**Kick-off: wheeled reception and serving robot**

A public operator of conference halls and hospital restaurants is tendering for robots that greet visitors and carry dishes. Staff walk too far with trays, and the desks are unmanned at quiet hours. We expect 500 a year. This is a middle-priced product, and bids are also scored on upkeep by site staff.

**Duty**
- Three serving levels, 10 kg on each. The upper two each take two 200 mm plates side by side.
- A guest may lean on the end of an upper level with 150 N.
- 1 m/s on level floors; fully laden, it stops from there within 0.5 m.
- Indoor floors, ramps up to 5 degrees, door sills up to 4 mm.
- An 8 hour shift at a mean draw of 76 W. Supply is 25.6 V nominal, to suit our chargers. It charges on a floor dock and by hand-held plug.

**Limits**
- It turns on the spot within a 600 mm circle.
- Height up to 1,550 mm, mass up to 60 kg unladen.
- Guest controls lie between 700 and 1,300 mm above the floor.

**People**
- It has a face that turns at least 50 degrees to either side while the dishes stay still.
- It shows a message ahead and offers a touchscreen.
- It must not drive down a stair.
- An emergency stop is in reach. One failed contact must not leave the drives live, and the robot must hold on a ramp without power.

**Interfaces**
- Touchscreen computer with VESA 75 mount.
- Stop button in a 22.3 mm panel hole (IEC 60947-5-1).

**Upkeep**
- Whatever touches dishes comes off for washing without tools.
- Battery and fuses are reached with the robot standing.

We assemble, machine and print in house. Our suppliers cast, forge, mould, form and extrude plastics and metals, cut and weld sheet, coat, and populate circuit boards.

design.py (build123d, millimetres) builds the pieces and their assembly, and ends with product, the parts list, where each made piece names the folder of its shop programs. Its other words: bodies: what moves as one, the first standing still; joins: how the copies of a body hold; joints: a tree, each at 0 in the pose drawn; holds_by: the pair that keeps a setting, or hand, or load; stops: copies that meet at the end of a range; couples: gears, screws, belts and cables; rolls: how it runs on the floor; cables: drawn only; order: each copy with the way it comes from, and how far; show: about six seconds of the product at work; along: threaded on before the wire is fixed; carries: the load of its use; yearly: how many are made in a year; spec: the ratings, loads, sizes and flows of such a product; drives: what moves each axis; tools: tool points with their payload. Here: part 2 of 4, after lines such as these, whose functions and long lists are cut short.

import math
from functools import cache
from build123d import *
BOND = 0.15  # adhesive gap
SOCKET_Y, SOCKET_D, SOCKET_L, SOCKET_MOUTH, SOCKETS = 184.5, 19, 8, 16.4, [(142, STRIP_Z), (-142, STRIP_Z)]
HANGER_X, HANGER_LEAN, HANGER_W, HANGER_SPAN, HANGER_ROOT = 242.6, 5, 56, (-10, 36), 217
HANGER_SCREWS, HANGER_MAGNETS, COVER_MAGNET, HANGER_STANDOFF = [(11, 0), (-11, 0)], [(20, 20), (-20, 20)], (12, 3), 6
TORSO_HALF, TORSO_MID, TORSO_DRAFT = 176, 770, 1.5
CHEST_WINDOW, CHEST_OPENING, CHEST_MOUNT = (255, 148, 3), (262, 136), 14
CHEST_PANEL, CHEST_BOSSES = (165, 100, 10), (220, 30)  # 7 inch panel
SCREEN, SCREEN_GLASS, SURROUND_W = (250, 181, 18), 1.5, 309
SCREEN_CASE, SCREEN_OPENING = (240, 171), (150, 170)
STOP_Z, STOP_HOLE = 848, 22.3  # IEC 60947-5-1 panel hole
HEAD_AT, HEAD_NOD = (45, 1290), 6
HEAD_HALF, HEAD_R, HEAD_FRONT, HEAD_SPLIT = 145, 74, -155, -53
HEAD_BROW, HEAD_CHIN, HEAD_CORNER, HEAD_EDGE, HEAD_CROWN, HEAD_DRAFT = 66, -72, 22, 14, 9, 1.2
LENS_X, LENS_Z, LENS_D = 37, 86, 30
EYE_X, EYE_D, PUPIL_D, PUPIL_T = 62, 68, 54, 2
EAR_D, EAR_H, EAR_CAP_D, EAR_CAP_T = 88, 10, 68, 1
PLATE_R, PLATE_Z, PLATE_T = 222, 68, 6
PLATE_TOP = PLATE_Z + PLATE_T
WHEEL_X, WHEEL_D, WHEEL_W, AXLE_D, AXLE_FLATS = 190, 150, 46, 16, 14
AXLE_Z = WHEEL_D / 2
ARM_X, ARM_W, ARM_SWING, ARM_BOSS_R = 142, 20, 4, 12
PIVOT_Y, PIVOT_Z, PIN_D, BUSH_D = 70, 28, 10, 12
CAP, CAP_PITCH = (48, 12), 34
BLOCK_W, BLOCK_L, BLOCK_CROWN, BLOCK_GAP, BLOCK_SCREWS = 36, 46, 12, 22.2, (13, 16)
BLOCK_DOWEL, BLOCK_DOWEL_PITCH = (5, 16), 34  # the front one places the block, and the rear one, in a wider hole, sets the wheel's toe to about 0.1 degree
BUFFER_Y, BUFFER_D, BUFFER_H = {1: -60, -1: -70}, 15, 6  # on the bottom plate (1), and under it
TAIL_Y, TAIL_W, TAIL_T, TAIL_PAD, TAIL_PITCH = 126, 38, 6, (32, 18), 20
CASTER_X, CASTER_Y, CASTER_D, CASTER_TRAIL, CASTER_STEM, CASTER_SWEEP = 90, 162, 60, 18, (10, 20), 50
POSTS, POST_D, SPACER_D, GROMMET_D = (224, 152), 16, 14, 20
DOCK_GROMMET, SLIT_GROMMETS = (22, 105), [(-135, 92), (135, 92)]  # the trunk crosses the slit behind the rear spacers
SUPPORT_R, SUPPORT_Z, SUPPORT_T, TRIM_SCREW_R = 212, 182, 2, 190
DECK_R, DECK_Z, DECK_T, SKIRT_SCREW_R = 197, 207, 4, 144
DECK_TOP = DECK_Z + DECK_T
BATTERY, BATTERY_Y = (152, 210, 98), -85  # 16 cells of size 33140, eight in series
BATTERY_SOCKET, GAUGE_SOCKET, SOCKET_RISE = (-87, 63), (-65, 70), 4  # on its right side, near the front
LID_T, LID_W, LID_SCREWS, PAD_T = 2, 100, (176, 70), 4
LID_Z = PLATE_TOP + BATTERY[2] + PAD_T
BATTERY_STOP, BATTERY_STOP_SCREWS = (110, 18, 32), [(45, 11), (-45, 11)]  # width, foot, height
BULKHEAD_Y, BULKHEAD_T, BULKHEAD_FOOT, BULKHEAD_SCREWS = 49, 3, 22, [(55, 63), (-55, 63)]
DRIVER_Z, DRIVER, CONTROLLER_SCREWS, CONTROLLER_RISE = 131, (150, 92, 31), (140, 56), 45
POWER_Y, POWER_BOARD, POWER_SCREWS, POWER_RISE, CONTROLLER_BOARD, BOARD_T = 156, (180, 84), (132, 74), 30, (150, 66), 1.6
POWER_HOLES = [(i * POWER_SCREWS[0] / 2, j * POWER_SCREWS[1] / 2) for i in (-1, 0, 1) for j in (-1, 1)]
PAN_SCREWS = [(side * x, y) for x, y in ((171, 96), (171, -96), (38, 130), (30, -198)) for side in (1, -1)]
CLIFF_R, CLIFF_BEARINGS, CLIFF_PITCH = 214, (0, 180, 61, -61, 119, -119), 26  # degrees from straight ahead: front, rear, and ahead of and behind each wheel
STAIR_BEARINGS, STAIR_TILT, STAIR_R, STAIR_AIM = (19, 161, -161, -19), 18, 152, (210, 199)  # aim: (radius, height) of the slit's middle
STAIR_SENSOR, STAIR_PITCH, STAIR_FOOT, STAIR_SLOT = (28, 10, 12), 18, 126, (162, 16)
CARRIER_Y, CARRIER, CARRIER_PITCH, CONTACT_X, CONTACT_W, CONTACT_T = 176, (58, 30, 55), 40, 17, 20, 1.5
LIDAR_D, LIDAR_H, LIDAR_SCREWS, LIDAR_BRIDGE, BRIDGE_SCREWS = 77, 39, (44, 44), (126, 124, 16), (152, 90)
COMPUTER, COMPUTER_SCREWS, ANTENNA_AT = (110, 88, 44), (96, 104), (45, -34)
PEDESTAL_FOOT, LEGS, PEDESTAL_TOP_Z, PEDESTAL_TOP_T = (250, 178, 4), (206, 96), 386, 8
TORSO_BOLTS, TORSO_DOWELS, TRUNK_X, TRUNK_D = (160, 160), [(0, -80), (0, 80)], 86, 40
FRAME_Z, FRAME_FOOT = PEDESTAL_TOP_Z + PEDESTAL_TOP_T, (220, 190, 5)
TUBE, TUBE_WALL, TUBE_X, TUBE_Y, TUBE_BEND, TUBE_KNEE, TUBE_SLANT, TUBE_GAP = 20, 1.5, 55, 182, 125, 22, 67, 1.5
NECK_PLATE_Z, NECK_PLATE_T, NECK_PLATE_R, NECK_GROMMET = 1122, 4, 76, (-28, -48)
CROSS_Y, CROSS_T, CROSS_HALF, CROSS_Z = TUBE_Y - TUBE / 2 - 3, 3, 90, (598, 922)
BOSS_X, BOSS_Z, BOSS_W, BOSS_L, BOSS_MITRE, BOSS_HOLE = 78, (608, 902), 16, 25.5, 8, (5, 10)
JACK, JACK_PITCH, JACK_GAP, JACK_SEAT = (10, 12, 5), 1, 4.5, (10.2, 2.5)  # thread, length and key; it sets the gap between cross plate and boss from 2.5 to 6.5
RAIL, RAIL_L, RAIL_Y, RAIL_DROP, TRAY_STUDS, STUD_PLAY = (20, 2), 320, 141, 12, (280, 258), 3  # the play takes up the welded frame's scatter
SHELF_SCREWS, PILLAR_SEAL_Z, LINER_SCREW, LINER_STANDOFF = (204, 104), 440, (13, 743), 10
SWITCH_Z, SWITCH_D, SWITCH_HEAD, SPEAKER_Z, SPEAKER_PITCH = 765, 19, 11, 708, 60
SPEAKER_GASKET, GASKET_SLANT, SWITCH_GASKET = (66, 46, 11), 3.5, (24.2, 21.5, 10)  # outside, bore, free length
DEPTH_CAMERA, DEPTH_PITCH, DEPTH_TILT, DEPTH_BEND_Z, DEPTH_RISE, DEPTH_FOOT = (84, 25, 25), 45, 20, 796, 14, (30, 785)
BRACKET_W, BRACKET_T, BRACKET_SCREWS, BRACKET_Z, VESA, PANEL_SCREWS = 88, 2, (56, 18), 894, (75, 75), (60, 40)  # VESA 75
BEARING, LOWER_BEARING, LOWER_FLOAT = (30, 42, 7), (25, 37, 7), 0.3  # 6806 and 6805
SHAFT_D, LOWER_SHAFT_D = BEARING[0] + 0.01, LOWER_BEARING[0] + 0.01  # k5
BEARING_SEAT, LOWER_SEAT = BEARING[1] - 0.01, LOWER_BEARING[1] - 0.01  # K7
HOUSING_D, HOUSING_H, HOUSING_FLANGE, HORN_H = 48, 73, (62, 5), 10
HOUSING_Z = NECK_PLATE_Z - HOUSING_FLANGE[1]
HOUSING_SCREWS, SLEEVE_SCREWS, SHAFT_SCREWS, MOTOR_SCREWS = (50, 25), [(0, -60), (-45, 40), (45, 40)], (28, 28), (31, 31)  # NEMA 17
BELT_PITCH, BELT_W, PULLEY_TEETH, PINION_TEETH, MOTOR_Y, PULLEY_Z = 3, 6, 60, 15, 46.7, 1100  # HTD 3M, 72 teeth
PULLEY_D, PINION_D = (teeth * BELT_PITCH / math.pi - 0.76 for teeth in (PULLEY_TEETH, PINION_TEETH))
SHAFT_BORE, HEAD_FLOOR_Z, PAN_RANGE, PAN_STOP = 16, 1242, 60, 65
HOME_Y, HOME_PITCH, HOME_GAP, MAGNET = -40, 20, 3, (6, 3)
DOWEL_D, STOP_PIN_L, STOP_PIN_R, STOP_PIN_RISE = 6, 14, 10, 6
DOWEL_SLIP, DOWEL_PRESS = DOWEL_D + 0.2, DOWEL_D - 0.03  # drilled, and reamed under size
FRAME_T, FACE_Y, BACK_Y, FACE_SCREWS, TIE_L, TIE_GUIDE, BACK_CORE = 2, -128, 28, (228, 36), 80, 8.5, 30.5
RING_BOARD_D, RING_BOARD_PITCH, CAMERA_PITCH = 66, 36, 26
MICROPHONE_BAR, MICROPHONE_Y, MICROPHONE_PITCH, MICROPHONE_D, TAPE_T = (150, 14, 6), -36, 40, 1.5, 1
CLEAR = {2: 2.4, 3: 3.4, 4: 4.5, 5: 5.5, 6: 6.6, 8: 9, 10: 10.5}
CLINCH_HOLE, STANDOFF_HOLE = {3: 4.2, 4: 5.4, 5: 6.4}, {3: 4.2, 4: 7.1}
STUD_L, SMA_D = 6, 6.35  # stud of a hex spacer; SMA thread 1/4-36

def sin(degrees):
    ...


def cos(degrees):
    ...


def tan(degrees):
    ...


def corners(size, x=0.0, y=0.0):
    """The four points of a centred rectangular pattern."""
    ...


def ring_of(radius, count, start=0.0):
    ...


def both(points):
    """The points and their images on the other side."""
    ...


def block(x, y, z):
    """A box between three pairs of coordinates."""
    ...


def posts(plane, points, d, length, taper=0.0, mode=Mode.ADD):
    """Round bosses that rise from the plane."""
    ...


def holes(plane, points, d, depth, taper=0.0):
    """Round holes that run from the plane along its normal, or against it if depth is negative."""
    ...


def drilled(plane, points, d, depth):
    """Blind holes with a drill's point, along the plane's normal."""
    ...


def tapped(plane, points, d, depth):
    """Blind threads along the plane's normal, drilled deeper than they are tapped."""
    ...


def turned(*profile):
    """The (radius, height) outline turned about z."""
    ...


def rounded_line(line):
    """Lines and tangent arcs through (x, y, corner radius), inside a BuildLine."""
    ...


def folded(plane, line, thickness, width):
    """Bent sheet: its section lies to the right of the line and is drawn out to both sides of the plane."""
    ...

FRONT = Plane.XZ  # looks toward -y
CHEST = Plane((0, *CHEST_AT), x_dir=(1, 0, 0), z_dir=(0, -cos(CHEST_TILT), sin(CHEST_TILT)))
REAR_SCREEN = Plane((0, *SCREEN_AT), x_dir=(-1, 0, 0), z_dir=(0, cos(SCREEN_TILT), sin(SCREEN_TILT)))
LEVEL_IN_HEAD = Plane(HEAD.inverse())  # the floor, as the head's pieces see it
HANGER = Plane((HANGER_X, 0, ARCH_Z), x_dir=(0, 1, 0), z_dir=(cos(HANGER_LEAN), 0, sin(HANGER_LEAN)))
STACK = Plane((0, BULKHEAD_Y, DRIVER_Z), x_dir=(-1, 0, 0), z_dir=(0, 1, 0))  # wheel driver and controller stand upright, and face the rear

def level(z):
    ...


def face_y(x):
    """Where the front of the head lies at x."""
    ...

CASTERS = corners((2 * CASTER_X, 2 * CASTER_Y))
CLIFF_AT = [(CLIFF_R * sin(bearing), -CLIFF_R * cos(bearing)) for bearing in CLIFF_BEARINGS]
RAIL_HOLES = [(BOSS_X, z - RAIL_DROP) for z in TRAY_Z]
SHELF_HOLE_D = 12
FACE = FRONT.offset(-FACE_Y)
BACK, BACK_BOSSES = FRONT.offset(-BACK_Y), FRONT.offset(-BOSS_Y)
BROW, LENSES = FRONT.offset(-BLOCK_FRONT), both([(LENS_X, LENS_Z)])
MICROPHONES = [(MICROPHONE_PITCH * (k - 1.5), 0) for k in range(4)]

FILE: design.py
def make_eye_ring():
    """An opal disc whose raised ring stands in the visor."""
    r, pupil = EYE_D / 2, PUPIL_D / 2 + 0.2
    with BuildPart() as ring:
        turned((0, -1.6), (r + 3, -1.6), (r + 2.9, 0), (r, 0), (r - 0.2, 3.6), (pupil + 0.2, 3.6), (pupil, 1.4), (0, 1.4))
        with BuildSketch(level(-1.6)):
            Circle(r - 2.2)
            Circle(pupil + 2.2, mode=Mode.SUBTRACT)
        extrude(amount=3, taper=3, mode=Mode.SUBTRACT)
    return ring.part


def make_pupil():
    with BuildPart() as pupil:
        posts(Plane.XY, [(0, 0)], PUPIL_D, PUPIL_T)
    return pupil.part


def make_ear_ring():
    """An opal cup over an LED ring, with a seat for the cap."""
    r, cap = EAR_D / 2, EAR_CAP_D / 2 + 0.2
    with BuildPart() as ring:
        turned((r - 2.2, 0), (r, 0), (r - 0.3, EAR_H - 1.2), (r - 1.5, EAR_H), (cap + 0.1, EAR_H), (cap, EAR_H - 1.2), (0, EAR_H - 1.2), (0, EAR_H - 3), (r - 2.5, EAR_H - 3))
    return ring.part


def make_ear_cap():
    with BuildPart() as cap:
        posts(Plane.XY, [(0, 0)], EAR_CAP_D, EAR_CAP_T)
    return cap.part


def eye_plane(side):
    lean = 2 * HEAD_CROWN * EYE_X / HEAD_HALF**2
    return Plane((side * EYE_X, face_y(EYE_X) - BOND + 0.65, 0), x_dir=(1, side * lean, 0), z_dir=(side * lean, -1, 0))


# ---------------------------------------------------------------- chassis
ARMS = both([(ARM_X, PIVOT_Y)])
BLOCK_DOWELS = [(0, way * BLOCK_DOWEL_PITCH / 2) for way in (-1, 1)]
BLOCK_HOLES = [point for x, y in ARMS for point in corners(BLOCK_SCREWS, x, y)]
DOWEL_HOLES = [(x, y + along) for x, y in ARMS for _, along in BLOCK_DOWELS]
BLOCK_DOWEL_PRESS, BLOCK_DOWEL_SLIP = BLOCK_DOWEL[0] - 0.03, BLOCK_DOWEL[0] + 0.03  # both reamed
BLOCK_DOWEL_FREE = BLOCK_DOWEL[0] + 0.1  # drilled; it takes up the scatter of the dowels' distance
FRONT_DOWELS, REAR_DOWELS = DOWEL_HOLES[::2], DOWEL_HOLES[1::2]
POWER_PILLARS = [(x, POWER_Y + y) for x, y in POWER_HOLES]
CARRIER_SCREWS = both([(CARRIER_PITCH / 2, CARRIER_Y)])
CLIFF_HOLES = [(x + way * cos(bearing) * CLIFF_PITCH / 2, y + way * sin(bearing) * CLIFF_PITCH / 2) for (x, y), bearing in zip(CLIFF_AT, CLIFF_BEARINGS) for way in (-1, 1)]
BATTERY_END = BATTERY[1] / 2 + PAD_T
FRONT_STOP_SCREWS, REAR_STOP_SCREWS = ([(x, BATTERY_Y + way * (BATTERY_END + y)) for x, y in BATTERY_STOP_SCREWS] for way in (-1, 1))
PLATE_THREADS = {
    3: [*POWER_PILLARS, *CLIFF_HOLES],
    4: [*corners(LID_SCREWS, y=BATTERY_Y), *FRONT_STOP_SCREWS, *REAR_STOP_SCREWS, *PAN_SCREWS, *both([(ARM_X, y) for y in BUFFER_Y.values()])],
    5: BULKHEAD_SCREWS,
}
TAIL_REACH = Vector(CASTER_X - ARM_X, CASTER_Y - TAIL_Y)  # from the arm's pad to the rear caster


def tail_outline(grow=0):
    """The right tail plate, about the middle of its pad."""
    with BuildSketch() as outline:
        SlotCenterPoint(TAIL_REACH / 2, TAIL_REACH, TAIL_W + 2 * grow)
    return outline.sketch


def make_bottom_plate():
    with BuildPart() as plate:
        with BuildSketch():
            Circle(PLATE_R)
            with BuildSketch(mode=Mode.SUBTRACT) as notches:
                # for wheel, swing arm and motor lead
                Polygon((240, -82), (240, 85), (163, 85), (163, 47), (126, 47), (126, 12), (98, 12), (98, -24), (126, -24), (126, -51), (163, -51), (163, -82), align=None)
                fillet(notches.vertices(), 5)
                # for tail plate and rear caster
                with Locations((ARM_X, TAIL_Y)):
                    add(tail_outline(5))
                SlotCenterPoint((1.2 * CASTER_X, 1.2 * CASTER_Y), (CASTER_X, CASTER_Y), CASTER_D + 4)
                mirror(about=Plane.YZ)
        extrude(amount=PLATE_T)
        for d, points in PLATE_THREADS.items():
            holes(Plane.XY, points, d, PLATE_T)
        for d, points in ((CLEAR[4], CARRIER_SCREWS), (CLEAR[5], BLOCK_HOLES), (BLOCK_DOWEL_SLIP, FRONT_DOWELS), (BLOCK_DOWEL_FREE, REAR_DOWELS),
                          (CLEAR[8], corners(POSTS)), (CLEAR[10], CASTERS[::2]), (GROMMET_D, [DOCK_GROMMET])):
            holes(Plane.XY, points, d, PLATE_T)
    return plate.part


ARM_PIVOT = Vector(PIVOT_Y, PIVOT_Z - AXLE_Z)  # from the axle, as are the corners below
ARM_CREST, ARM_CHIN, ARM_THROAT, ARM_BACK, ARM_HEEL, ARM_KNEE = 24, -34, -45, -26, (29, -29), (41, 1)
ARM_SOLE = 0.2 - AXLE_FLATS / 2  # the cap squeezes the axle's flats before it meets the arm
ARM_PAD = PLATE_Z - AXLE_Z
CAP_HOLES, TAIL_HOLES = ([(0, way * pitch / 2) for way in (-1, 1)] for pitch in (CAP_PITCH, TAIL_PITCH))
ARM_THREAD, CARRIER_THREAD = (6, 15), (4, 12)
PAD_THREADS = [(x, TAIL_Y + y) for x, y in TAIL_HOLES]


def on_boss(point, way):
    """Where a line from the point touches the arm's boss."""
    out = Vector(point) - ARM_PIVOT
    return tuple(ARM_PIVOT + out.normalized().rotate(Axis.Z, way * math.degrees(math.acos(ARM_BOSS_R / out.length))) * ARM_BOSS_R)[:2]


def jaw(way, y):
    """A point of the arm's upper (way 1) or lower jaw, which lies flat on its buffer at the end of the swing."""
    buffer_face = PLATE_Z + PLATE_T / 2 + way * (PLATE_T / 2 + BUFFER_H) - AXLE_Z
    landing = ARM_PIVOT + (Vector(BUFFER_Y[way], buffer_face) - ARM_PIVOT).rotate(Axis.Z, -way * ARM_SWING)
    return y, landing.Y + way * (landing.X - y) * tan(ARM_SWING)


def make_swing_arm():
    """A rocker: its jaws embrace the bottom plate, the axle is clamped under its crest, and its tail runs through the pivot block to the pad for the tail plate."""
    front, rear, sole = TAIL_Y - TAIL_PAD[0] / 2, TAIL_Y + TAIL_PAD[0] / 2, ARM_PAD - TAIL_PAD[1]
    upper, lower = (BUFFER_Y[way] - BUFFER_D / 2 - 1 for way in (1, -1))
    heel, tail = on_boss(ARM_HEEL, 1), on_boss((TAIL_Y, sole), -1)
    with BuildPart() as arm:
        with BuildSketch(Plane.YZ):
            with BuildLine():
                rounded_line([(*tail, 0), (TAIL_Y, sole, 20), (rear, sole, 3), (rear, ARM_PAD, 1), (front, ARM_PAD, 1), (front - 12, ARM_BACK, 8), (ARM_KNEE[0] + 3, ARM_BACK, 5),
                              (*ARM_KNEE, 12), (CAP[0] / 2, ARM_CREST, 8), (upper, ARM_CREST, 3), (*jaw(1, upper), 1), (*jaw(1, ARM_THROAT), 4), (*jaw(-1, ARM_THROAT), 4), (*jaw(-1, lower), 1),
                              (lower, ARM_CHIN, 3), (-ARM_HEEL[0], ARM_CHIN, 3), (-ARM_HEEL[0], ARM_SOLE, 4), (ARM_HEEL[0], ARM_SOLE, 4), (*ARM_HEEL, 6), (*heel, 0)])
                ThreePointArc(heel, ARM_PIVOT - Vector(0, ARM_BOSS_R), tail)
            make_face()
            with Locations((0, -5)):
                RectangleRounded(AXLE_D + 0.2, AXLE_FLATS + 10, 3.5, mode=Mode.SUBTRACT)
            with Locations(ARM_PIVOT):
                Circle(BUSH_D / 2, mode=Mode.SUBTRACT)  # H7
        extrude(amount=ARM_W / 2, both=True)
        tapped(level(ARM_SOLE), CAP_HOLES, *ARM_THREAD)
        holes(level(ARM_PAD), PAD_THREADS, ARM_THREAD[0], -TAIL_PAD[1] - 10)
    return arm.part


def make_tail_plate():
    """Carries the rear caster inboard of the arm; turned over, it is the left one."""
    with BuildPart() as plate:
        extrude(tail_outline(), TAIL_T)
        holes(Plane.XY, TAIL_HOLES, CLEAR[6], TAIL_T)
        holes(Plane.XY, [tuple(TAIL_REACH)[:2]], CLEAR[10], TAIL_T)
    return plate.part


def make_axle_cap():
    with BuildPart() as cap:
        Box(ARM_W, *CAP, align=(Align.CENTER, Align.CENTER, Align.MIN))
        holes(Plane.XY, CAP_HOLES, CLEAR[6], CAP[1])
    return cap.part


BLOCK_TOP_Z = PLATE_Z - PIVOT_Z


def make_pivot_block():
    """A fork that hangs under the bottom plate, on four screws and two dowels."""
    top, tip = BLOCK_TOP_Z, -ARM_BOSS_R
    with BuildPart() as fork:
        with BuildSketch(FRONT) as section:
            with Locations((0, (top + tip) / 2)):
                RectangleRounded(BLOCK_W, top - tip, 2)
            with Locations((0, top - BLOCK_CROWN - 30)):
                RectangleRounded(BLOCK_GAP, 60, 6.5, mode=Mode.SUBTRACT)
            chamfer([v for v in section.vertices() if abs(v.X) < BLOCK_GAP / 2 + 0.1 and v.Y < 0], 1)
        extrude(amount=BLOCK_L / 2, both=True)
        holes(Plane.YZ.offset(-BLOCK_W), [(0, 0)], PIN_D, 2 * BLOCK_W)  # H7
        holes(level(top), corners(BLOCK_SCREWS), 5, -BLOCK_CROWN - 2)
        holes(level(top), BLOCK_DOWELS, BLOCK_DOWEL_PRESS, -BLOCK_CROWN - 2)
    return fork.part


CLIP_GROOVE = (8, 1.1)  # DIN 6799, size 8
PIN_R, PIN_HEAD, PIN_GRIP = PIN_D / 2 - 0.015, (14, 2.5), BLOCK_W + 0.2
PIN_END = -PIN_GRIP - CLIP_GROOVE[1] - 2.8


def make_pivot_pin():
    r, (head, height), root, groove = PIN_R, PIN_HEAD, CLIP_GROOVE[0] / 2, PIN_GRIP + CLIP_GROOVE[1]
    with BuildPart() as pin:
        turned((0, height), (head / 2, height), (head / 2, 0), (r, 0), (r, -PIN_GRIP), (root, -PIN_GRIP), (root, -groove), (r, -groove), (r, PIN_END + 0.8), (r - 0.8, PIN_END), (0, PIN_END))
    return pin.part


POST_L, POST_THREAD = SUPPORT_Z - PLATE_TOP, 21


def make_post():
    with BuildPart() as post:
        posts(Plane.XY, [(0, 0)], POST_D, POST_L)
        for end in (Plane.XY, Plane((0, 0, POST_L), z_dir=(0, 0, -1))):
            tapped(end, [(0, 0)], 8, POST_THREAD)
    return post.part


def sleeve(d, bore, length):
    with BuildPart() as tube:
        turned((bore / 2, 0), (d / 2, 0), (d / 2, length), (bore / 2, length))
    return tube.part


SLIT_SPACER, RAIL_SPACER = (SPACER_D, 8.5, DECK_Z - SUPPORT_Z - SUPPORT_T), (SPACER_D, CLEAR[5], CROSS_Y - RAIL_Y)


def make_slit_spacer():
    return sleeve(*SLIT_SPACER)


def make_rail_spacer():
    return sleeve(*RAIL_SPACER)


def make_support_plate():
    """A disc with a tab folded down behind each wheel cover."""
    t, top = SUPPORT_T, SUPPORT_Z + SUPPORT_T
    tip, knee = (HANGER.from_local_coords((0, up)) for up in HANGER_SPAN)
    half = [(HANGER_ROOT, top, 2 * t), (knee.X, knee.Z, 2 * t), (tip.X, tip.Z, 0)]
    with BuildPart() as plate:
        folded(Plane.XZ, [*((-x, z, r) for x, z, r in half[::-1]), *half], t, HANGER_W)
        posts(level(SUPPORT_Z), [(0, 0)], 2 * SUPPORT_R, t)
        for d, points in ((CLEAR[8], corners(POSTS)), (STANDOFF_HOLE[4], ring_of(TRIM_SCREW_R, 6)), (GROMMET_D, SLIT_GROMMETS)):
            holes(level(SUPPORT_Z), points, d, t)
        for turn in (0, 180):
            holes(Plane(Rot(0, 0, turn) * HANGER.location), HANGER_SCREWS, STANDOFF_HOLE[4], -t)
    return plate.part


STAIR_LENS = Vector(0, -STAIR_R, STAIR_AIM[1] + (STAIR_AIM[0] - STAIR_R) * tan(STAIR_TILT))  # of a sensor that looks straight ahead
STAIR_SEAT = Plane(STAIR_LENS, x_dir=(1, 0, 0), z_dir=(0, -cos(STAIR_TILT), -sin(STAIR_TILT))).offset(-STAIR_SENSOR[2])
STAIR_SCREWS, STAIR_FEET = both([(STAIR_PITCH / 2, 0)]), both([(STAIR_PITCH / 2, -STAIR_FOOT)])
DECK_THREADS = {
    3: [tuple(Vector(foot).rotate(Axis.Z, bearing))[:2] for bearing in STAIR_BEARINGS for foot in STAIR_FEET],
    4: [*ring_of(SKIRT_SCREW_R, 4), *corners(BRIDGE_SCREWS)],
}


def make_deck():
    with BuildPart() as deck:
        posts(Plane.XY, [(0, 0)], 2 * DECK_R, DECK_T)
        for d, points in ((CLEAR[8], corners(POSTS)), *DECK_THREADS.items(), (GROMMET_D, SLIT_GROMMETS), (LIDAR_D + 5, [(0, 0)])):
            holes(Plane.XY, points, d, DECK_T)
        with BuildSketch():
            with Locations(*corners((310, 84))):  # air for the computer
                with GridLocations(12, 0, 4, 1):
                    SlotOverall(44, 6, rotation=90)
            with Locations(*(Rot(0, 0, bearing) * Pos(0, -DECK_R) for bearing in STAIR_BEARINGS)):  # the stair sensors' beams
                SlotOverall(2 * (DECK_R - STAIR_SLOT[0]), STAIR_SLOT[1], rotation=90)
        extrude(amount=DECK_T, mode=Mode.SUBTRACT)
    return deck.part


def make_stair_bracket():
    t, foot = BRACKET_T, DECK_TOP
    top = STAIR_SEAT.from_local_coords((0, STAIR_SENSOR[1] / 2))
    heel = top.Y + (top.Z - foot) * tan(STAIR_TILT)
    with BuildPart() as bracket:
        folded(Plane.YZ, [(6 - STAIR_FOOT, foot, 0), (heel, foot, 2 * t), (top.Y, top.Z, 0)], t, STAIR_SENSOR[0])
        holes(level(foot), STAIR_FEET, CLEAR[3], t)
        holes(STAIR_SEAT, STAIR_SCREWS, CLEAR[3], -t)
    return bracket.part


def make_battery_lid():
    """A flanged U that spans the battery with 1 mm to each side; the battery slides out ahead under its pads."""
    x, t, tip, depth = BATTERY[0] / 2 + 1 + LID_T, LID_T, LID_SCREWS[0] / 2 + 6, LID_Z + LID_T - PLATE_TOP
    with BuildPart() as hat:
        folded(Plane.XZ, [(-tip, depth, 0), (t - x, depth, 2 * t), (t - x, t, t), (x - t, t, t), (x - t, depth, 2 * t), (tip, depth, 0)], t, LID_W)
        holes(level(depth), corners(LID_SCREWS), CLEAR[4], -t)
    return hat.part


def make_battery_stop():
    """An angle at each end of the battery; the front one comes off by hand."""
    width, foot, height = BATTERY_STOP
    with BuildPart() as stop:
        folded(Plane.YZ, [(foot, 0, 0), (0, 0, 2 * LID_T), (0, height, 0)], LID_T, width)
        holes(Plane.XY, BATTERY_STOP_SCREWS, CLEAR[4], LID_T)
    return stop.part


PAD, PAD_FREE = (100, 24, 4), 1.5 * PAD_T  # squeezed by a third


def make_battery_pad():
    with BuildPart() as pad:
        with BuildSketch():
            RectangleRounded(*PAD)
        extrude(amount=PAD_FREE)
    return pad.part


def make_bulkhead():
    """Holds the wheel driver upright, and spreads its heat."""
    t, top = BULKHEAD_T, DRIVER_Z + CONTROLLER_SCREWS[1] / 2 + 8
    with BuildPart() as bulkhead:
        folded(Plane.YZ, [(BULKHEAD_Y, top, 0), (BULKHEAD_Y, PLATE_TOP + t, t), (BULKHEAD_Y + BULKHEAD_FOOT, PLATE_TOP + t, 0)], t, DRIVER[0])
        holes(STACK, corners(CONTROLLER_SCREWS), 3, -t)
        holes(level(PLATE_TOP), BULKHEAD_SCREWS, CLEAR[5], t)
    return bulkhead.part


CONTACT_SCREWS, CARRIER_BEVEL = (14, 28), 1.5
CARRIER_SECTION = [(-CARRIER[1] / 2 + CARRIER_BEVEL, 0), (CARRIER[1] / 2, 0), (CARRIER[1] / 2, CARRIER[2]), (-CARRIER[1] / 2, CARRIER[2]), (-CARRIER[1] / 2, CARRIER_BEVEL)]
CARRIER_FACE = Plane((0, -CARRIER[1] / 2, 0), x_dir=(-1, 0, 0), z_dir=(0, 1, 0))
CARRIER_TOP = Plane((0, 0, CARRIER[2]), x_dir=(1, 0, 0), z_dir=(0, 0, -1))
CARRIER_THREADS = [(CARRIER_FACE, both([(CONTACT_X, z) for z in CONTACT_SCREWS])), (CARRIER_TOP, both([(CARRIER_PITCH / 2, 0)]))]


def make_contact_carrier():
    with BuildPart() as carrier:
        with BuildSketch(Plane.YZ):
            Polygon(*CARRIER_SECTION, align=None)
        extrude(amount=CARRIER[0] / 2, both=True)
        for plane, points in CARRIER_THREADS:
            tapped(plane, points, *CARRIER_THREAD)
    return carrier.part


def make_contact():
    """Its sole meets the dock's sprung tongue; the lead is soldered to its tail."""
    y = CARRIER[1] / 2
    with BuildPart() as contact:
        folded(Plane.YZ, [(-y, CONTACT_SCREWS[1] + 8, 0), (-y, 0, CONTACT_T), (y, 0, 0)], CONTACT_T, CONTACT_W)
        holes(FRONT, [(0, z) for z in CONTACT_SCREWS], CLEAR[4], 2 * y)
    return contact.part


def make_lidar_bridge():
    (width, length, rise), t = LIDAR_BRIDGE, FRAME_T
    x, tip = width / 2, BRIDGE_SCREWS[0] / 2 + 8
    with BuildPart() as bridge:
        folded(Plane.XZ, [(-tip, t, 0), (-x, t, t), (-x, rise + t, 2 * t), (x, rise + t, 2 * t), (x, t, t), (tip, t, 0)], t, length)
        for d, size in ((CLEAR[4], BRIDGE_SCREWS), (CLEAR[3], LIDAR_SCREWS), (STANDOFF_HOLE[3], COMPUTER_SCREWS)):
            holes(Plane.XY, corners(size), d, rise + t)
    return bridge.part


# ---------------------------------------------------------------- pedestal and torso frame
LEG_Z = DECK_TOP + PEDESTAL_FOOT[2]
LEG_L, TUBE_CORNER = PEDESTAL_TOP_Z - LEG_Z, 2.5
TRUNK_HOLES = both([(TRUNK_X, 0)])


def make_pedestal_foot():
    length, depth, thick = PEDESTAL_FOOT
    with BuildPart() as foot:
        with BuildSketch():
            RectangleRounded(length, depth, (length - POSTS[0]) / 2)
            RectangleRounded(BRIDGE_SCREWS[0] + 22, LIDAR_BRIDGE[1] + 6, 3, mode=Mode.SUBTRACT)
        extrude(amount=thick)
        holes(Plane.XY, corners(POSTS), CLEAR[8], thick)
        holes(Plane.XY, corners(LEGS), 6, thick)  # vents of the legs
    return foot.part


def tube_section(plane):
    with BuildSketch(plane) as section:
        RectangleRounded(TUBE, TUBE, TUBE_CORNER)
        RectangleRounded(TUBE - 2 * TUBE_WALL, TUBE - 2 * TUBE_WALL, TUBE_CORNER - TUBE_WALL, mode=Mode.SUBTRACT)
    return section.sketch


def make_pedestal_leg():
    with BuildPart() as leg:
        extrude(tube_section(Plane.XY), LEG_L)
    return leg.part


def make_pedestal_top():
    with BuildPart() as top:
        with BuildSketch() as outline:
            Polygon((118, -60), (118, 60), (88, 94), (-88, 94), (-118, 60), (-118, -60), (-88, -94), (88, -94), align=None)
            fillet(outline.vertices(), 6)
            RectangleRounded(112, 132, 12, mode=Mode.SUBTRACT)
        extrude(amount=PEDESTAL_TOP_T)
        for d, points in ((8, corners(TORSO_BOLTS)), (DOWEL_PRESS, TORSO_DOWELS), (TRUNK_D, TRUNK_HOLES)):
            holes(Plane.XY, points, d, PEDESTAL_TOP_T)
        holes(Plane.XY, corners(SHELF_SCREWS), CLEAR[8], PEDESTAL_TOP_T)  # room for the studs of the shelf's pillars
    return top.part


def make_frame_foot():
    length, depth, thick = FRAME_FOOT
    with BuildPart() as foot:
        with BuildSketch():
            RectangleRounded(length, depth, 25)
            RectangleRounded(80, 130, 12, mode=Mode.SUBTRACT)  # the computer passes here on edge
        extrude(amount=thick)
        for d, points in ((CLEAR[8], corners(TORSO_BOLTS)), (DOWEL_SLIP, TORSO_DOWELS), (TRUNK_D, TRUNK_HOLES), (4, corners(SHELF_SCREWS))):
            holes(Plane.XY, points, d, thick)
    return foot.part


TUBE_FOOT = FRAME_Z + FRAME_FOOT[2] + TUBE / 2
TUBE_RISE = NECK_PLATE_Z - TUBE / 2 - TUBE_FOOT
TUBE_CHORD = TUBE_SLANT + TUBE_BEND * (tan(TUBE_KNEE / 2) + tan(45 - TUBE_KNEE / 2))
TUBE_HEEL, TUBE_SHIN = TUBE_Y - TUBE_CHORD * sin(TUBE_KNEE), TUBE_CHORD * cos(TUBE_KNEE)
UPRIGHT = [(TUBE_GAP, 0, 0), (TUBE_HEEL, 0, TUBE_BEND), (TUBE_Y, TUBE_SHIN, TUBE_BEND), (TUBE_Y, TUBE_RISE - TUBE_SHIN, TUBE_BEND), (TUBE_HEEL, TUBE_RISE, TUBE_BEND), (TUBE_GAP, TUBE_RISE, 0)]


def make_upright():
    """Half a hoop of square tube, between shell and liner."""
    with BuildPart() as upright:
        with BuildLine() as path:
            rounded_line(UPRIGHT)
        sweep(tube_section(FRONT.offset(-TUBE_GAP)), Plane.YZ * path.wire())
    return upright.part


def on_cross_plate(points):
    return [(x, z - TORSO_MID) for x, z in points]


BOSSES = both([(BOSS_X, z) for z in BOSS_Z])
SPEAKER_SCREWS, DEPTH_FEET, DEPTH_SCREWS = both([(SPEAKER_PITCH / 2, SPEAKER_Z)]), both([DEPTH_FOOT]), both([(DEPTH_PITCH / 2, DEPTH_RISE)])
CROSS_THREADS, BRACKET_HOLES = on_cross_plate(SPEAKER_SCREWS + DEPTH_FEET), corners(BRACKET_SCREWS, y=BRACKET_Z)


def make_cross_plate():
    low, high = (z - TORSO_MID for z in CROSS_Z)
    with BuildPart() as plate:
        with BuildSketch() as outline:
            with Locations((0, (low + high) / 2)):
                Rectangle(2 * CROSS_HALF, high - low)
            with Locations(*both([(TUBE_X + 25, -3)])):
                Rectangle(54, 208, mode=Mode.SUBTRACT)
            fillet(outline.vertices(), 5)
            with Locations(*on_cross_plate([(0, 645), (0, STOP_Z - 3)])):
                RectangleRounded(76, 52, 10, mode=Mode.SUBTRACT)
        extrude(amount=CROSS_T)
        holes(Plane.XY, CROSS_THREADS, 3, CROSS_T)
        for d, points in ((JACK[0], BOSSES), (SWITCH_D + 0.5, [(0, SWITCH_Z)]), (44, [(0, SPEAKER_Z)]),
                          (CLINCH_HOLE[4], BRACKET_HOLES), (CLINCH_HOLE[5], both(RAIL_HOLES)), (STANDOFF_HOLE[4], both([LINER_SCREW]))):
            holes(Plane.XY, on_cross_plate(points), d, CROSS_T)
    return plate.part


HOME_SCREWS = both([(HOME_PITCH / 2, 0)])
NECK_THREADS = [*corners(HOUSING_SCREWS), *SLEEVE_SCREWS, *((x, HOME_Y) for x, _ in HOME_SCREWS)]


def make_neck_plate():
    with BuildPart() as plate:
        posts(Plane.XY, [(0, 0)], 2 * NECK_PLATE_R, NECK_PLATE_T)
        for d, points in ((HOUSING_D + 0.5, [(0, 0)]), (3, NECK_THREADS), (24, [(0, MOTOR_Y)]), (GROMMET_D, [NECK_GROMMET])):
            holes(Plane.XY, points, d, NECK_PLATE_T)
        with BuildSketch():  # the motor slides to tension the belt
            with Locations(*corners(MOTOR_SCREWS, y=MOTOR_Y)):
                SlotOverall(CLEAR[3] + 1.6, CLEAR[3], rotation=90)
        extrude(amount=NECK_PLATE_T, mode=Mode.SUBTRACT)
    return plate.part


def make_shell_boss():
    """A square stub with a slanted end. It is bonded to its shell on the bench, in a jig that places it and clocks it by its sides; the seat pilots on a jack screw."""
    with BuildPart() as boss:
        Box(BOSS_W, BOSS_W, BOSS_L + 5, align=(Align.CENTER, Align.CENTER, Align.MIN))
        split(bisect_by=Plane((0, 0, BOSS_L), z_dir=(-sin(BOSS_MITRE), 0, cos(BOSS_MITRE))), keep=Keep.BOTTOM)
        holes(Plane.XY, [(0, 0)], *JACK_SEAT)
        drilled(level(JACK_SEAT[1]), [(0, 0)], *BOSS_HOLE)
    return boss.part


RAIL_TOP_HOLES, RAIL_TOP_HOLE_D = both([(TRAY_STUDS[0] / 2, RAIL_Y - TRAY_STUDS[1] / 2)]), 4 + STUD_PLAY
RAIL_SIDE_HOLES = both([(BOSS_X, -RAIL_DROP)])


def make_tray_rail():
    leg, wall = RAIL
    with BuildPart() as rail:
        with BuildSketch(Plane.YZ):
            Polygon((0, 0), (0, -leg), (wall, -leg), (wall, -wall), (leg, -wall), (leg, 0), align=None)
        extrude(amount=RAIL_L / 2, both=True)
        holes(Plane.XY, RAIL_TOP_HOLES, RAIL_TOP_HOLE_D, -wall)
        holes(FRONT, RAIL_SIDE_HOLES, CLEAR[5], -wall)
    return rail.part


BRACKET_SEAT = FRONT.offset(TUBE_Y - TUBE / 2 + BRACKET_T)
CHEST_SEAT = CHEST.offset(-CHEST_MOUNT)
SCREEN_SEAT = Plane(Rot(0, 0, 180) * REAR_SCREEN.offset(-SCREEN[2]).location)

def display_bracket(seat, knee, top, width):
    """A cranked plate from a cross plate up to the display's seat."""
    y = BRACKET_SEAT.origin.Y
    knee, top = (tuple(seat.from_local_coords((0, s)))[1:] for s in (knee, top))
    with BuildPart() as bracket:
        folded(Plane.YZ, [(y, BRACKET_Z - 17, 0), (y, BRACKET_Z + 26, BRACKET_T), (*knee, 2 * BRACKET_T), (*top, 0)], BRACKET_T, width)
        holes(BRACKET_SEAT, BRACKET_HOLES, CLEAR[4], -BRACKET_T)
        with BuildSketch(seat):
            SlotOverall(36, 18)
        extrude(amount=-BRACKET_T, mode=Mode.SUBTRACT)
    return bracket.part


def make_screen_bracket():
    with BuildPart() as bracket:
        add(display_bracket(SCREEN_SEAT, -75, 48, BRACKET_W))
        holes(SCREEN_SEAT, corners(VESA), CLEAR[4], -BRACKET_T)
    return bracket.part


def make_chest_bracket():
    with BuildPart() as bracket:
        add(display_bracket(CHEST_SEAT, -42, 28, BRACKET_W))
        with BuildSketch(CHEST_SEAT):
            RectangleRounded(CHEST_BOSSES[0] + 16, 56, 8)
            SlotOverall(36, 18, mode=Mode.SUBTRACT)
        extrude(amount=-BRACKET_T)
        holes(CHEST_SEAT, [*corners(PANEL_SCREWS), *corners(CHEST_BOSSES)], CLEAR[3], -BRACKET_T)
    return bracket.part


DEPTH_SEAT = Plane((0, BRACKET_SEAT.origin.Y, DEPTH_BEND_Z), x_dir=(1, 0, 0), z_dir=(0, -cos(DEPTH_TILT), -sin(DEPTH_TILT)))


def make_depth_bracket():
    y, top = DEPTH_SEAT.origin.Y, tuple(DEPTH_SEAT.from_local_coords((0, DEPTH_RISE + 10)))[1:]
    with BuildPart() as bracket:
        folded(Plane.YZ, [(y, DEPTH_FOOT[1] - 6, 0), (y, DEPTH_BEND_Z, BRACKET_T), (*top, 0)], BRACKET_T, 2 * DEPTH_FOOT[0] + 16)
        holes(BRACKET_SEAT, DEPTH_FEET, CLEAR[3], -BRACKET_T)
        holes(DEPTH_SEAT, DEPTH_SCREWS, CLEAR[3], -BRACKET_T)
    return bracket.part


# ---------------------------------------------------------------- neck drive and head frame
HOUSING_BORE, LOWER_BORE, LOWER_WEB, HORN_BORE = 39, 34, 12, 42.6


def stop_window(grow):
    """The sector that the stop pin's axis sweeps across the housing's rim, grown all round."""
    inner, outer = ([(r * sin(angle), -r * cos(angle)) for angle in (-PAN_STOP, 0, PAN_STOP)] for r in (HORN_BORE / 2 - 1, HOUSING_D / 2 + 0.7))
    with BuildSketch(level(HOUSING_H)) as window:
        with BuildLine():
            for arc in (inner, outer):
                ThreePointArc(*arc)
            for end in (0, -1):
                Line(inner[end], outer[end])
        make_face()
        if grow:
            offset(amount=grow)
    return window.sketch


def make_neck_housing():
    """The upper bearing carries the head, and the lower one floats; the two ends of the window in the rim are the hard stops of the pan."""
    r, width, (flange, thick), bore, seat, top = BEARING_SEAT / 2, BEARING[2], HOUSING_FLANGE, HOUSING_BORE / 2, HOUSING_H, HOUSING_H + HORN_H
    low, deep = LOWER_SEAT / 2, LOWER_BEARING[2] + LOWER_FLOAT
    with BuildPart() as housing:
        turned((low + 0.5, 0), (flange / 2, 0), (flange / 2, thick), (HOUSING_D / 2, thick), (HOUSING_D / 2, top - 1), (HOUSING_D / 2 - 1, top), (HORN_BORE / 2, top), (HORN_BORE / 2, seat),
               (r, seat - 0.5), (r, seat - width), (bore, seat - width), (bore, LOWER_WEB), (LOWER_BORE / 2, LOWER_WEB), (LOWER_BORE / 2, deep), (low, deep), (low, 0.5))
        extrude(stop_window(DOWEL_D / 2), HORN_H, mode=Mode.SUBTRACT)
        holes(Plane.XY, corners(HOUSING_SCREWS), CLEAR[3], thick)
    return housing.part


SHAFT_L, SHAFT_SHOULDER = HEAD_FLOOR_Z - PULLEY_Z, HOUSING_Z + HOUSING_H - PULLEY_Z
SHAFT_FLANGE, SHAFT_COLLAR, SHAFT_RELIEF, SHAFT_PILOT = (HOUSING_D - 0.4, 6), 34, 29, 28  # the flange passes the neck plate's hole
STOP_PIN_AT = (0, SHAFT_SHOULDER + STOP_PIN_RISE)
TOOTH_W, TOOTH_DEPTH, TOOTH_GAP, PULLEY_HUB, SET_SCREW_Z = 7.5, 1.3, 2, 42, 12
PULLEY_BORE, PULLEY_H = LOWER_BEARING[0], HOUSING_Z - PULLEY_Z
PULLEY_SEAT, DIMPLE = PULLEY_BORE - 0.03, (4.2, 0.5)
SET_SCREW_ANGLES, MAGNET_ANGLE = (225, 315), 270
SHAFT_STEPS = [  # from the foot up: pulley, lower bearing, relief, upper bearing, collar
    (PULLEY_SEAT / 2, 1), (PULLEY_SEAT / 2, PULLEY_H - 1), (LOWER_SHAFT_D / 2, PULLEY_H), (LOWER_SHAFT_D / 2, PULLEY_H + LOWER_BEARING[2]),
    (SHAFT_RELIEF / 2, PULLEY_H + LOWER_BEARING[2]), (SHAFT_RELIEF / 2, SHAFT_SHOULDER - BEARING[2] - 2), (SHAFT_D / 2, SHAFT_SHOULDER - BEARING[2]), (SHAFT_D / 2, SHAFT_SHOULDER),
    (SHAFT_COLLAR / 2, SHAFT_SHOULDER), (SHAFT_COLLAR / 2, SHAFT_L - SHAFT_FLANGE[1]),
]


def radial(angle, d):
    """The plane that touches a round of that diameter at the set screws' height, and looks toward the axis."""
    return Plane((d / 2 * cos(angle), d / 2 * sin(angle), SET_SCREW_Z), x_dir=(0, 0, 1), z_dir=(-cos(angle), -sin(angle), 0))


def make_neck_shaft():
    """Stepped, so that each bearing is pressed only over its own seat; the pulley's set screws sit in dimples."""
    bore, (flange, thick) = SHAFT_BORE / 2, SHAFT_FLANGE
    with BuildPart() as shaft:
        turned((bore + 1, 0), (PULLEY_SEAT / 2 - 1, 0), *SHAFT_STEPS, (flange / 2, SHAFT_L - thick), (flange / 2, SHAFT_L),
               (SHAFT_PILOT / 2, SHAFT_L), (SHAFT_PILOT / 2, SHAFT_L + 1.5), (SHAFT_PILOT / 2 - 0.5, SHAFT_L + 2), (bore + 1, SHAFT_L + 2), (bore, SHAFT_L + 1), (bore, 1))
        holes(level(SHAFT_L), corners(SHAFT_SCREWS), 4, -thick)
        holes(FRONT, [STOP_PIN_AT], DOWEL_PRESS, SHAFT_COLLAR)
        for angle in SET_SCREW_ANGLES:
            drilled(radial(angle, PULLEY_SEAT), [(0, 0)], *DIMPLE)
    return shaft.part


def tooth_gaps(d, count):
    with BuildSketch() as gaps:
        with PolarLocations(d / 2 - TOOTH_DEPTH + 2, count):
            SlotOverall(4, TOOTH_GAP)
    return gaps.sketch


MAGNET_POCKET = (MAGNET[0] + 0.1, MAGNET[1] + 0.2)


def make_neck_pulley():
    bore, top = PULLEY_BORE / 2, PULLEY_H
    with BuildPart() as pulley:
        turned((bore, 0), (PULLEY_D / 2, 0), (PULLEY_D / 2, TOOTH_W), (PULLEY_HUB / 2, TOOTH_W), (PULLEY_HUB / 2, top - 1), (SHAFT_RELIEF / 2, top - 1), (SHAFT_RELIEF / 2, top), (bore + 0.5, top), (bore, top - 0.5))
        extrude(tooth_gaps(PULLEY_D, PULLEY_TEETH), TOOTH_W, mode=Mode.SUBTRACT)
        for angle in SET_SCREW_ANGLES:
            holes(radial(angle, PULLEY_HUB), [(0, 0)], 4, PULLEY_HUB / 2)
        drilled(radial(MAGNET_ANGLE, PULLEY_HUB), [(0, 0)], *MAGNET_POCKET)
    return pulley.part


HEAD_FLOOR = LEVEL_IN_HEAD.offset(HEAD_FLOOR_Z)
EYE_SCREWS = both([(EYE_X + way * RING_BOARD_PITCH / 2, 0) for way in (-1, 1)])
CAMERA_SCREWS = both([(LENS_X + way * CAMERA_PITCH / 2, LENS_Z) for way in (-1, 1)])


def make_head_frame():
    """A U on the neck shaft. Its front wall carries eyes, cameras and both shells; the back wall only guides the ties between the shells, so no bend sets their seam."""
    t, front, back = FRAME_T, FACE_Y + FRAME_T, BACK_Y - FRAME_T
    floor = [(y, (HEAD_FLOOR_Z + t - HEAD_AT[1] - y * sin(HEAD_NOD)) / cos(HEAD_NOD), t) for y in (front, back)]
    with BuildPart() as frame:
        folded(Plane.YZ, [(front, LENS_Z + 13, 0), *floor, (back, 27, 0)], t, FACE_SCREWS[0] + 18)
        with BuildSketch(FACE):
            with Locations(*both([(LENS_X + 23 + 50, 80)])):
                RectangleRounded(100, 100, 6)
        extrude(amount=-t, mode=Mode.SUBTRACT)
        for d, points in ((CLEAR[4], corners(FACE_SCREWS)), (STANDOFF_HOLE[3], EYE_SCREWS), (12, both([(EYE_X, 0)])), (16, LENSES), (CLEAR[2], CAMERA_SCREWS)):
            holes(FACE, points, d, -t)
        holes(BACK, corners(FACE_SCREWS), TIE_GUIDE, t)
        for d, points in ((SHAFT_PILOT + 0.3, [(0, 0)]), (CLEAR[4], corners(SHAFT_SCREWS))):
            holes(HEAD_FLOOR, points, d, t)
    return frame.part


# ---------------------------------------------------------------- circuit boards
POWER_PLUGS = {  # the first pin of each, how far the plug's middle lies from it along x and y, and its height
    "battery": (68, -23, -3.6, 0, 11), "drives": (-70, -23, 3.6, 0, 11), "switch": (-84, -3, 2.1, -2.7, 12), "stop": (-71, -5, 3.8, 0, 8),
    "computer": (-82, 36, 0, -1.5, 9), "screen": (-54, 36, 0, -1.5, 9), "neck": (-42, 35, 2.5, 0, 11), "panel": (-26, 35, 1, 0, 7),
    "controller": (8, 35, 13.7, 0, 7), "dock": (44, 35, 2, 0, 11), "socket": (75, 35, 4, 0, 11), "brakes": (-83, -17.5, 0, -5.7, 8),
    "strip": (-16.5, 35, 2.5, 0, 8),
}
CONTROLLER_PLUGS = {  # the middle of each
    "computer": (-59, 26), "neck": (-48, 26), "stairs": (-37, 26), "rings": (-25, 26), "power": (-1, 26), "cliff 2": (24, 26), "cliff 1": (58, 26),
    "driver": (-66, 13), "battery": (-55, 13), "range 2": (-42, 13), "cliff 3": (-29, 13), "cliff 5": (-17, 13), "range 3": (-4, 13),
    "range 4": (24, 13), "cliff 6": (37, 13), "cliff 4": (49, 13), "range 1": (62, 13),
}


def circuit_board(size, screws):
    with BuildPart() as board:
        with BuildSketch():
            Rectangle(*size)
        extrude(amount=BOARD_T)
        holes(Plane.XY, screws, 3.2, BOARD_T)
    return board.part


def make_power_board():
    return circuit_board(POWER_BOARD, POWER_HOLES)


def make_controller_board():
    return circuit_board(CONTROLLER_BOARD, corners(CONTROLLER_SCREWS))


RING_BOARD_HOLE, RING_BOARD_SCREWS = 10, both([(RING_BOARD_PITCH / 2, 0)])


def make_ring_board():
    with BuildPart() as board:
        posts(Plane.XY, [(0, 0)], RING_BOARD_D, BOARD_T)
        holes(Plane.XY, [(0, 0)], RING_BOARD_HOLE, BOARD_T)
        holes(Plane.XY, RING_BOARD_SCREWS, 3.2, BOARD_T)
    return board.part


HUB_HALF, HUB_R, AXLE_END = WHEEL_W / 2, 60, WHEEL_X - ARM_X + ARM_W / 2 + 6
BRAKE_R, BRAKE_END = 40, 37


def make_hub_stator():
    """Fixed axle with flats, shoulder, stator and the brake's magnet; z runs outward from the middle of the wheel."""
    shoulder = ARM_X + ARM_W / 2 - WHEEL_X
    with BuildPart() as stator:
        turned((0, -AXLE_END), (AXLE_D / 2, -AXLE_END), (AXLE_D / 2, shoulder), (10, shoulder), (10, -14), (52, -14), (52, 14), (10, 14), (10, HUB_HALF), (BRAKE_R, HUB_HALF), (BRAKE_R, BRAKE_END), (0, BRAKE_END))
        for way in (-1, 1):
            add(block((-9, 9), sorted((way * AXLE_FLATS / 2, way * 9)), (-AXLE_END, shoulder)), mode=Mode.SUBTRACT)
    return stator.part


def make_hub_rotor():
    r, end = BRAKE_R + 0.6, BRAKE_END + 0.6
    with BuildPart() as rotor:
        turned((10.03, -HUB_HALF), (20, -HUB_HALF), (24, 3 - HUB_HALF), (HUB_R, 3 - HUB_HALF), (HUB_R, HUB_HALF - 3), (r + 3, HUB_HALF - 3), (r + 3, end + 1), (r + 1, end + 3), (0, end + 3),
               (0, end), (r, end), (r, HUB_HALF - 0.2), (10.03, HUB_HALF - 0.2), (10.03, 14.1), (52.6, 14.1), (52.6, -14.1), (10.03, -14.1))
        for way in (-1, 1):
            posts(level(way * (HUB_HALF - 3)), ring_of(HUB_R - 4.5, 6), 6, way * 2)
    return rotor.part


def make_tyre():
    with BuildPart() as tyre:
        with BuildSketch(Plane.XZ) as section:
            with Locations(((HUB_R + WHEEL_D / 2) / 2, 0)):
                Rectangle(WHEEL_D / 2 - HUB_R, WHEEL_W)
            fillet(section.vertices().group_by(Axis.X)[-1], 9)
            with Locations((WHEEL_D / 2, -7), (WHEEL_D / 2, 7)):
                Circle(1.5, mode=Mode.SUBTRACT)
        revolve(axis=Axis.Z)
    return tyre.part


CASTER_PLATE_T, CASTER_RACE = 3, 4


def make_caster_plate():
    """The fixed race, with flats for a spanner and a threaded stem."""
    with BuildPart() as plate:
        hexagon(PLATE_Z, 36, -CASTER_PLATE_T)
        posts(level(PLATE_Z), [(0, 0)], 35, -CASTER_PLATE_T - CASTER_RACE)
        holes(level(PLATE_Z - CASTER_PLATE_T), [(0, 0)], 9.1, -CASTER_RACE)
        posts(level(PLATE_Z), [(0, 0)], *CASTER_STEM)
    return plate.part


def make_caster_fork():
    """A web between the twin wheels."""
    r, top = CASTER_D / 2, PLATE_Z - CASTER_PLATE_T - CASTER_RACE - 0.05
    with BuildPart() as fork:
        with BuildSketch(Plane.YZ):
            with Locations((CASTER_TRAIL, r)):
                Circle(r - 4)
                Circle(4.05, mode=Mode.SUBTRACT)
            Polygon((-16, top), (-4, r), (CASTER_TRAIL + 10, r + 10), (16, top), align=None)
        extrude(amount=4.8, both=True)
        posts(level(top), [(0, 0)], 9, CASTER_RACE - 0.05)
    return fork.part


def make_caster_roller():
    r = CASTER_D / 2
    half = [(4, 5), (r - 1, 5), (r, 6), (r, 13), (r - 3, 15.8), (r - 7, 15.8), (r - 8, 14.5), (0, 14.5)]
    with BuildPart() as roller:
        turned(*half, *((x, -z) for x, z in half[::-1]))
    return roller.part


def cased(size, corner=3.0, flange=None, screws=(), clearance=CLEAR[3]):
    """A boxed unit on z = 0, with a drilled flange (length, depth, thickness) if it has one."""
    with BuildPart() as unit:
        for length, depth, height in (size, *([flange] if flange else [])):
            with BuildSketch():
                RectangleRounded(length, depth, corner)
            extrude(amount=height)
        if flange:
            holes(Plane.XY, screws, clearance, flange[2])
    return unit.part


def make_battery():
    with BuildPart() as battery:
        add(cased(BATTERY, 6))
        posts(Plane.YZ.offset(BATTERY[0] / 2), [BATTERY_SOCKET], 16, SOCKET_RISE)  # XT60
        posts(Plane.YZ.offset(BATTERY[0] / 2), [GAUGE_SOCKET], 10, SOCKET_RISE)
    return battery.part


DRIVER_FLANGE = 3


def make_wheel_driver():
    length, depth, height = DRIVER
    with BuildPart() as driver:
        add(cased((length - 24, depth, height), 2, (length, depth, DRIVER_FLANGE), corners(CONTROLLER_SCREWS)))
        with BuildSketch(level(height)):
            with GridLocations(8, 0, 13, 1):
                Rectangle(4, depth)
        extrude(amount=-7, mode=Mode.SUBTRACT)
        add(block((-length / 2 + 2, length / 2 - 2), (-20, 20), (8, 20)))  # plug-in terminals
    return driver.part


def make_computer():
    length, depth, height = COMPUTER
    with BuildPart() as computer:
        add(cased(COMPUTER, 5, (length, COMPUTER_SCREWS[1] + 10, 2), corners(COMPUTER_SCREWS)))
        holes(level(height), [(0, 0)], 62, -6)
        with BuildSketch(level(height - 6)):  # fan
            Circle(11)
            with PolarLocations(19, 7):
                Rectangle(21, 2.5, rotation=25)
        extrude(amount=5)
        holes(level(height), [ANTENNA_AT], SMA_D, -6)
    return computer.part


def make_antenna():
    with BuildPart() as antenna:
        turned((0, -5), (SMA_D / 2, -5), (SMA_D / 2, 0), (5, 0), (5, 20), (3.5, 80), (0, 82))
    return antenna.part


def make_lidar():
    with BuildPart() as lidar:
        turned((0, 0), (LIDAR_D / 2, 0), (LIDAR_D / 2, -20), (35, -20), (34, 2 - LIDAR_H), (32, -LIDAR_H), (0, -LIDAR_H))
        holes(Plane.XY, corners(LIDAR_SCREWS), 3, -6)
    return lidar.part


CLIFF_SCREWS = [(0, way * CLIFF_PITCH / 2) for way in (-1, 1)]


def make_cliff_sensor():
    return cased((14, 18, 24), 2, (14, CLIFF_PITCH + 8, 2.5), CLIFF_SCREWS)


def make_stair_sensor():
    """A plug in each end, for the chain."""
    with BuildPart() as sensor:
        add(cased(STAIR_SENSOR, 1.5))
        holes(Plane.XY, STAIR_SCREWS, 3, 5)
        holes(level(STAIR_SENSOR[2]), both([(2.5, 0)]), 4, -1)
    return sensor.part


def make_ultrasonic_sensor():
    """A 16 mm can in a sleeve 1.7 thick, which its socket squeezes by about an eighth; its plug hangs below the bottom plate."""
    r = SOCKET_D / 2 + 0.2
    with BuildPart() as sensor:
        turned((0, -4), (8, -4), (8, 0), (r, 0), (r, SOCKET_L - 1), (r - 0.7, SOCKET_L), (8, SOCKET_L), (8, SOCKET_L + 2), (0, SOCKET_L + 2))
        add(block((-4, 4), (-15, 0), (-4, -0.3)))
    return sensor.part


def make_depth_camera():
    with BuildPart() as camera:
        add(cased(DEPTH_CAMERA, 8))
        holes(Plane.XY, both([(DEPTH_PITCH / 2, 0)]), 3, 5)
        holes(level(DEPTH_CAMERA[2]), [(-30, 0), (-10, 0), (10, 0), (30, 0)], 9, -1)
    return camera.part


def make_speaker():
    with BuildPart() as speaker:
        add(cased((SPEAKER_PITCH + 10, 14, 2.5), 5))
        turned((0, 0), (25, 0), (25, 4), (15, 12), (15, 20), (0, 20))
        add(Solid.make_cone(21, 7, 7), mode=Mode.SUBTRACT)
        holes(Plane.XY, both([(SPEAKER_PITCH / 2, 0)]), CLEAR[3], 3)
    return speaker.part


def make_touchscreen():
    with BuildPart() as screen:
        add(cased((*SCREEN_CASE, SCREEN[2]), 4))
        with BuildSketch(level(SCREEN[2])):
            RectangleRounded(*SCREEN[:2], 8)
        extrude(amount=SCREEN_GLASS)
        holes(Plane.XY, corners(VESA), 4, 8)
    return screen.part


def make_chest_panel():
    with BuildPart() as panel:
        add(cased(CHEST_PANEL, 1.5))
        holes(Plane.XY, corners(PANEL_SCREWS), 3, 6)
    return panel.part


def make_camera():
    with BuildPart() as camera:
        add(cased((CAMERA_PITCH + 7, 22, 10), 2))
        posts(Plane.XY, [(0, 0)], 14, -6)
        holes(Plane.XY, both([(CAMERA_PITCH / 2, 0)]), 2, 6)
    return camera.part


def make_lens_window():
    with BuildPart() as window:
        posts(Plane.XY, [(0, 0)], LENS_D, 2)
    return window.part


def make_microphone_array():
    with BuildPart() as bar:
        add(cased(MICROPHONE_BAR, 2))
        holes(level(MICROPHONE_BAR[2]), MICROPHONES, MICROPHONE_D, -1)
    return bar.part


def make_home_sensor():
    """Hangs under the neck plate; its nose reaches over the belt toward the pulley's hub."""
    middle = NECK_PLATE_Z - PULLEY_Z - SET_SCREW_Z
    with BuildPart() as sensor:
        add(cased((12, 14, middle + 3), 2, (HOME_PITCH + 8, 14, 2), HOME_SCREWS))
        add(block((-4, 4), (HOME_Y + PULLEY_HUB / 2 + HOME_GAP, 0), (middle - 3, middle + 3)))
    return sensor.part


def magnet(d, height):
    with BuildPart() as disc:
        posts(Plane.XY, [(0, 0)], d, height)
    return disc.part


def make_power_switch():
    r, head = SWITCH_D / 2, SWITCH_HEAD
    with BuildPart() as switch:
        turned((0, head + 1.5), (7, head + 1.5), (7, head), (r + 1, head), (r + 1.5, head - 1), (r + 1.5, 0), (r, 0), (r, -12), (r - 1, -12), (r - 1, -28), (0, -28))
        add(block((-2, 2), (-6.5, 6.5), (head, head + 8)))
    return switch.part


def make_charge_socket():
    r, head = SWITCH_D / 2, SWITCH_HEAD
    with BuildPart() as socket:
        turned((0, 0), (7, 0), (7, head), (r + 1, head), (r + 1.5, head - 1), (r + 1.5, 0), (r, 0), (r, -12), (r - 1, -12), (r - 1, -22), (0, -22))
        posts(Plane.XY, ring_of(3.5, 3, 90), 2, 8)
    return socket.part


def make_socket_cap():
    head = SWITCH_HEAD
    with BuildPart() as cap:
        turned((0, head + 2), (9, head + 2), (10, head + 1), (10, head), (7.2, head), (7.2, head - 2), (6.7, head - 2.7), (5.5, head - 2.7), (5.5, head), (0, head))
    return cap.part


def make_speaker_gasket():
    with BuildPart() as ring:
        add(sleeve(*SPEAKER_GASKET))
        for side in (-1, 1):
            split(bisect_by=Plane((0, 0, SPEAKER_GASKET[2]), z_dir=(side * tan(GASKET_SLANT), 0, 1)), keep=Keep.BOTTOM)
    return ring.part


def make_pillar_seal():
    r = SHELF_HOLE_D / 2 + 0.4
    with BuildPart() as seal:
        turned((3.5, -9), (r - 0.6, -9), (r, -7.5), (r, 0), (8, 0), (8, 2), (3.5, 2))
    return seal.part


STOP_TRAVEL = 4


def make_stop_body():
    with BuildPart() as body:
        turned((0, -14), (6.1, -14), (6.1, -2), (5.1, -2), (5.1, 4), (17, 4), (18, 3), (18, 0), (11, 0), (11, -11), (10.5, -11), (10.5, -31), (0, -31))
    return body.part


def make_stop_cap():
    top = 4 + STOP_TRAVEL
    with BuildPart() as cap:
        turned((0, -6), (6, -6), (6, -2), (5, -2), (5, top), (15.5, top), (16, top + 1), (16, top + 5), (14, top + 7.5), (8, top + 9), (0, top + 9.5))
    return cap.part


MOTOR_SIDE, MOTOR_L, MOTOR_SHAFT, MOTOR_FLAT = 42.3, 40, 24, 2


def make_neck_motor():
    """Stator, with the encoder and driver under a cap at its back."""
    with BuildPart() as motor:
        for z, side, height in ((0, MOTOR_SIDE, MOTOR_L), (MOTOR_L, MOTOR_SIDE - 2, 13)):
            with BuildSketch(level(z)) as outline:
                Rectangle(side, side)
                chamfer(outline.vertices(), 4)
            extrude(amount=height)
        posts(Plane.XY, [(0, 0)], 22, -2)
        holes(level(-2), [(0, 0)], 5.06, MOTOR_L)
        holes(level(7.9), [(0, 0)], 26.6, 24.2)
        holes(Plane.XY, corners(MOTOR_SCREWS), 3, 5.5)
    return motor.part


def make_neck_rotor():
    with BuildPart() as rotor:
        turned((0, -MOTOR_SHAFT), (2.5, -MOTOR_SHAFT), (2.5, 8), (13, 8), (13, 32), (2.5, 32), (2.5, 37), (0, 37))
        add(block((MOTOR_FLAT, 3), (-3, 3), (-MOTOR_SHAFT, -6)), mode=Mode.SUBTRACT)
    return rotor.part


def make_neck_pinion():
    r = PINION_D / 2
    with BuildPart() as pinion:
        turned((2.5, -0.8), (9, -0.8), (9, 0), (r, 0), (r, TOOTH_W), (9, TOOTH_W), (9, TOOTH_W + 0.8), (6.5, TOOTH_W + 0.8), (6.5, 16), (2.5, 16))
        extrude(tooth_gaps(PINION_D, PINION_TEETH), TOOTH_W, mode=Mode.SUBTRACT)
        holes(Plane.YZ, [(0, SET_SCREW_Z)], 3, 10)
    return pinion.part
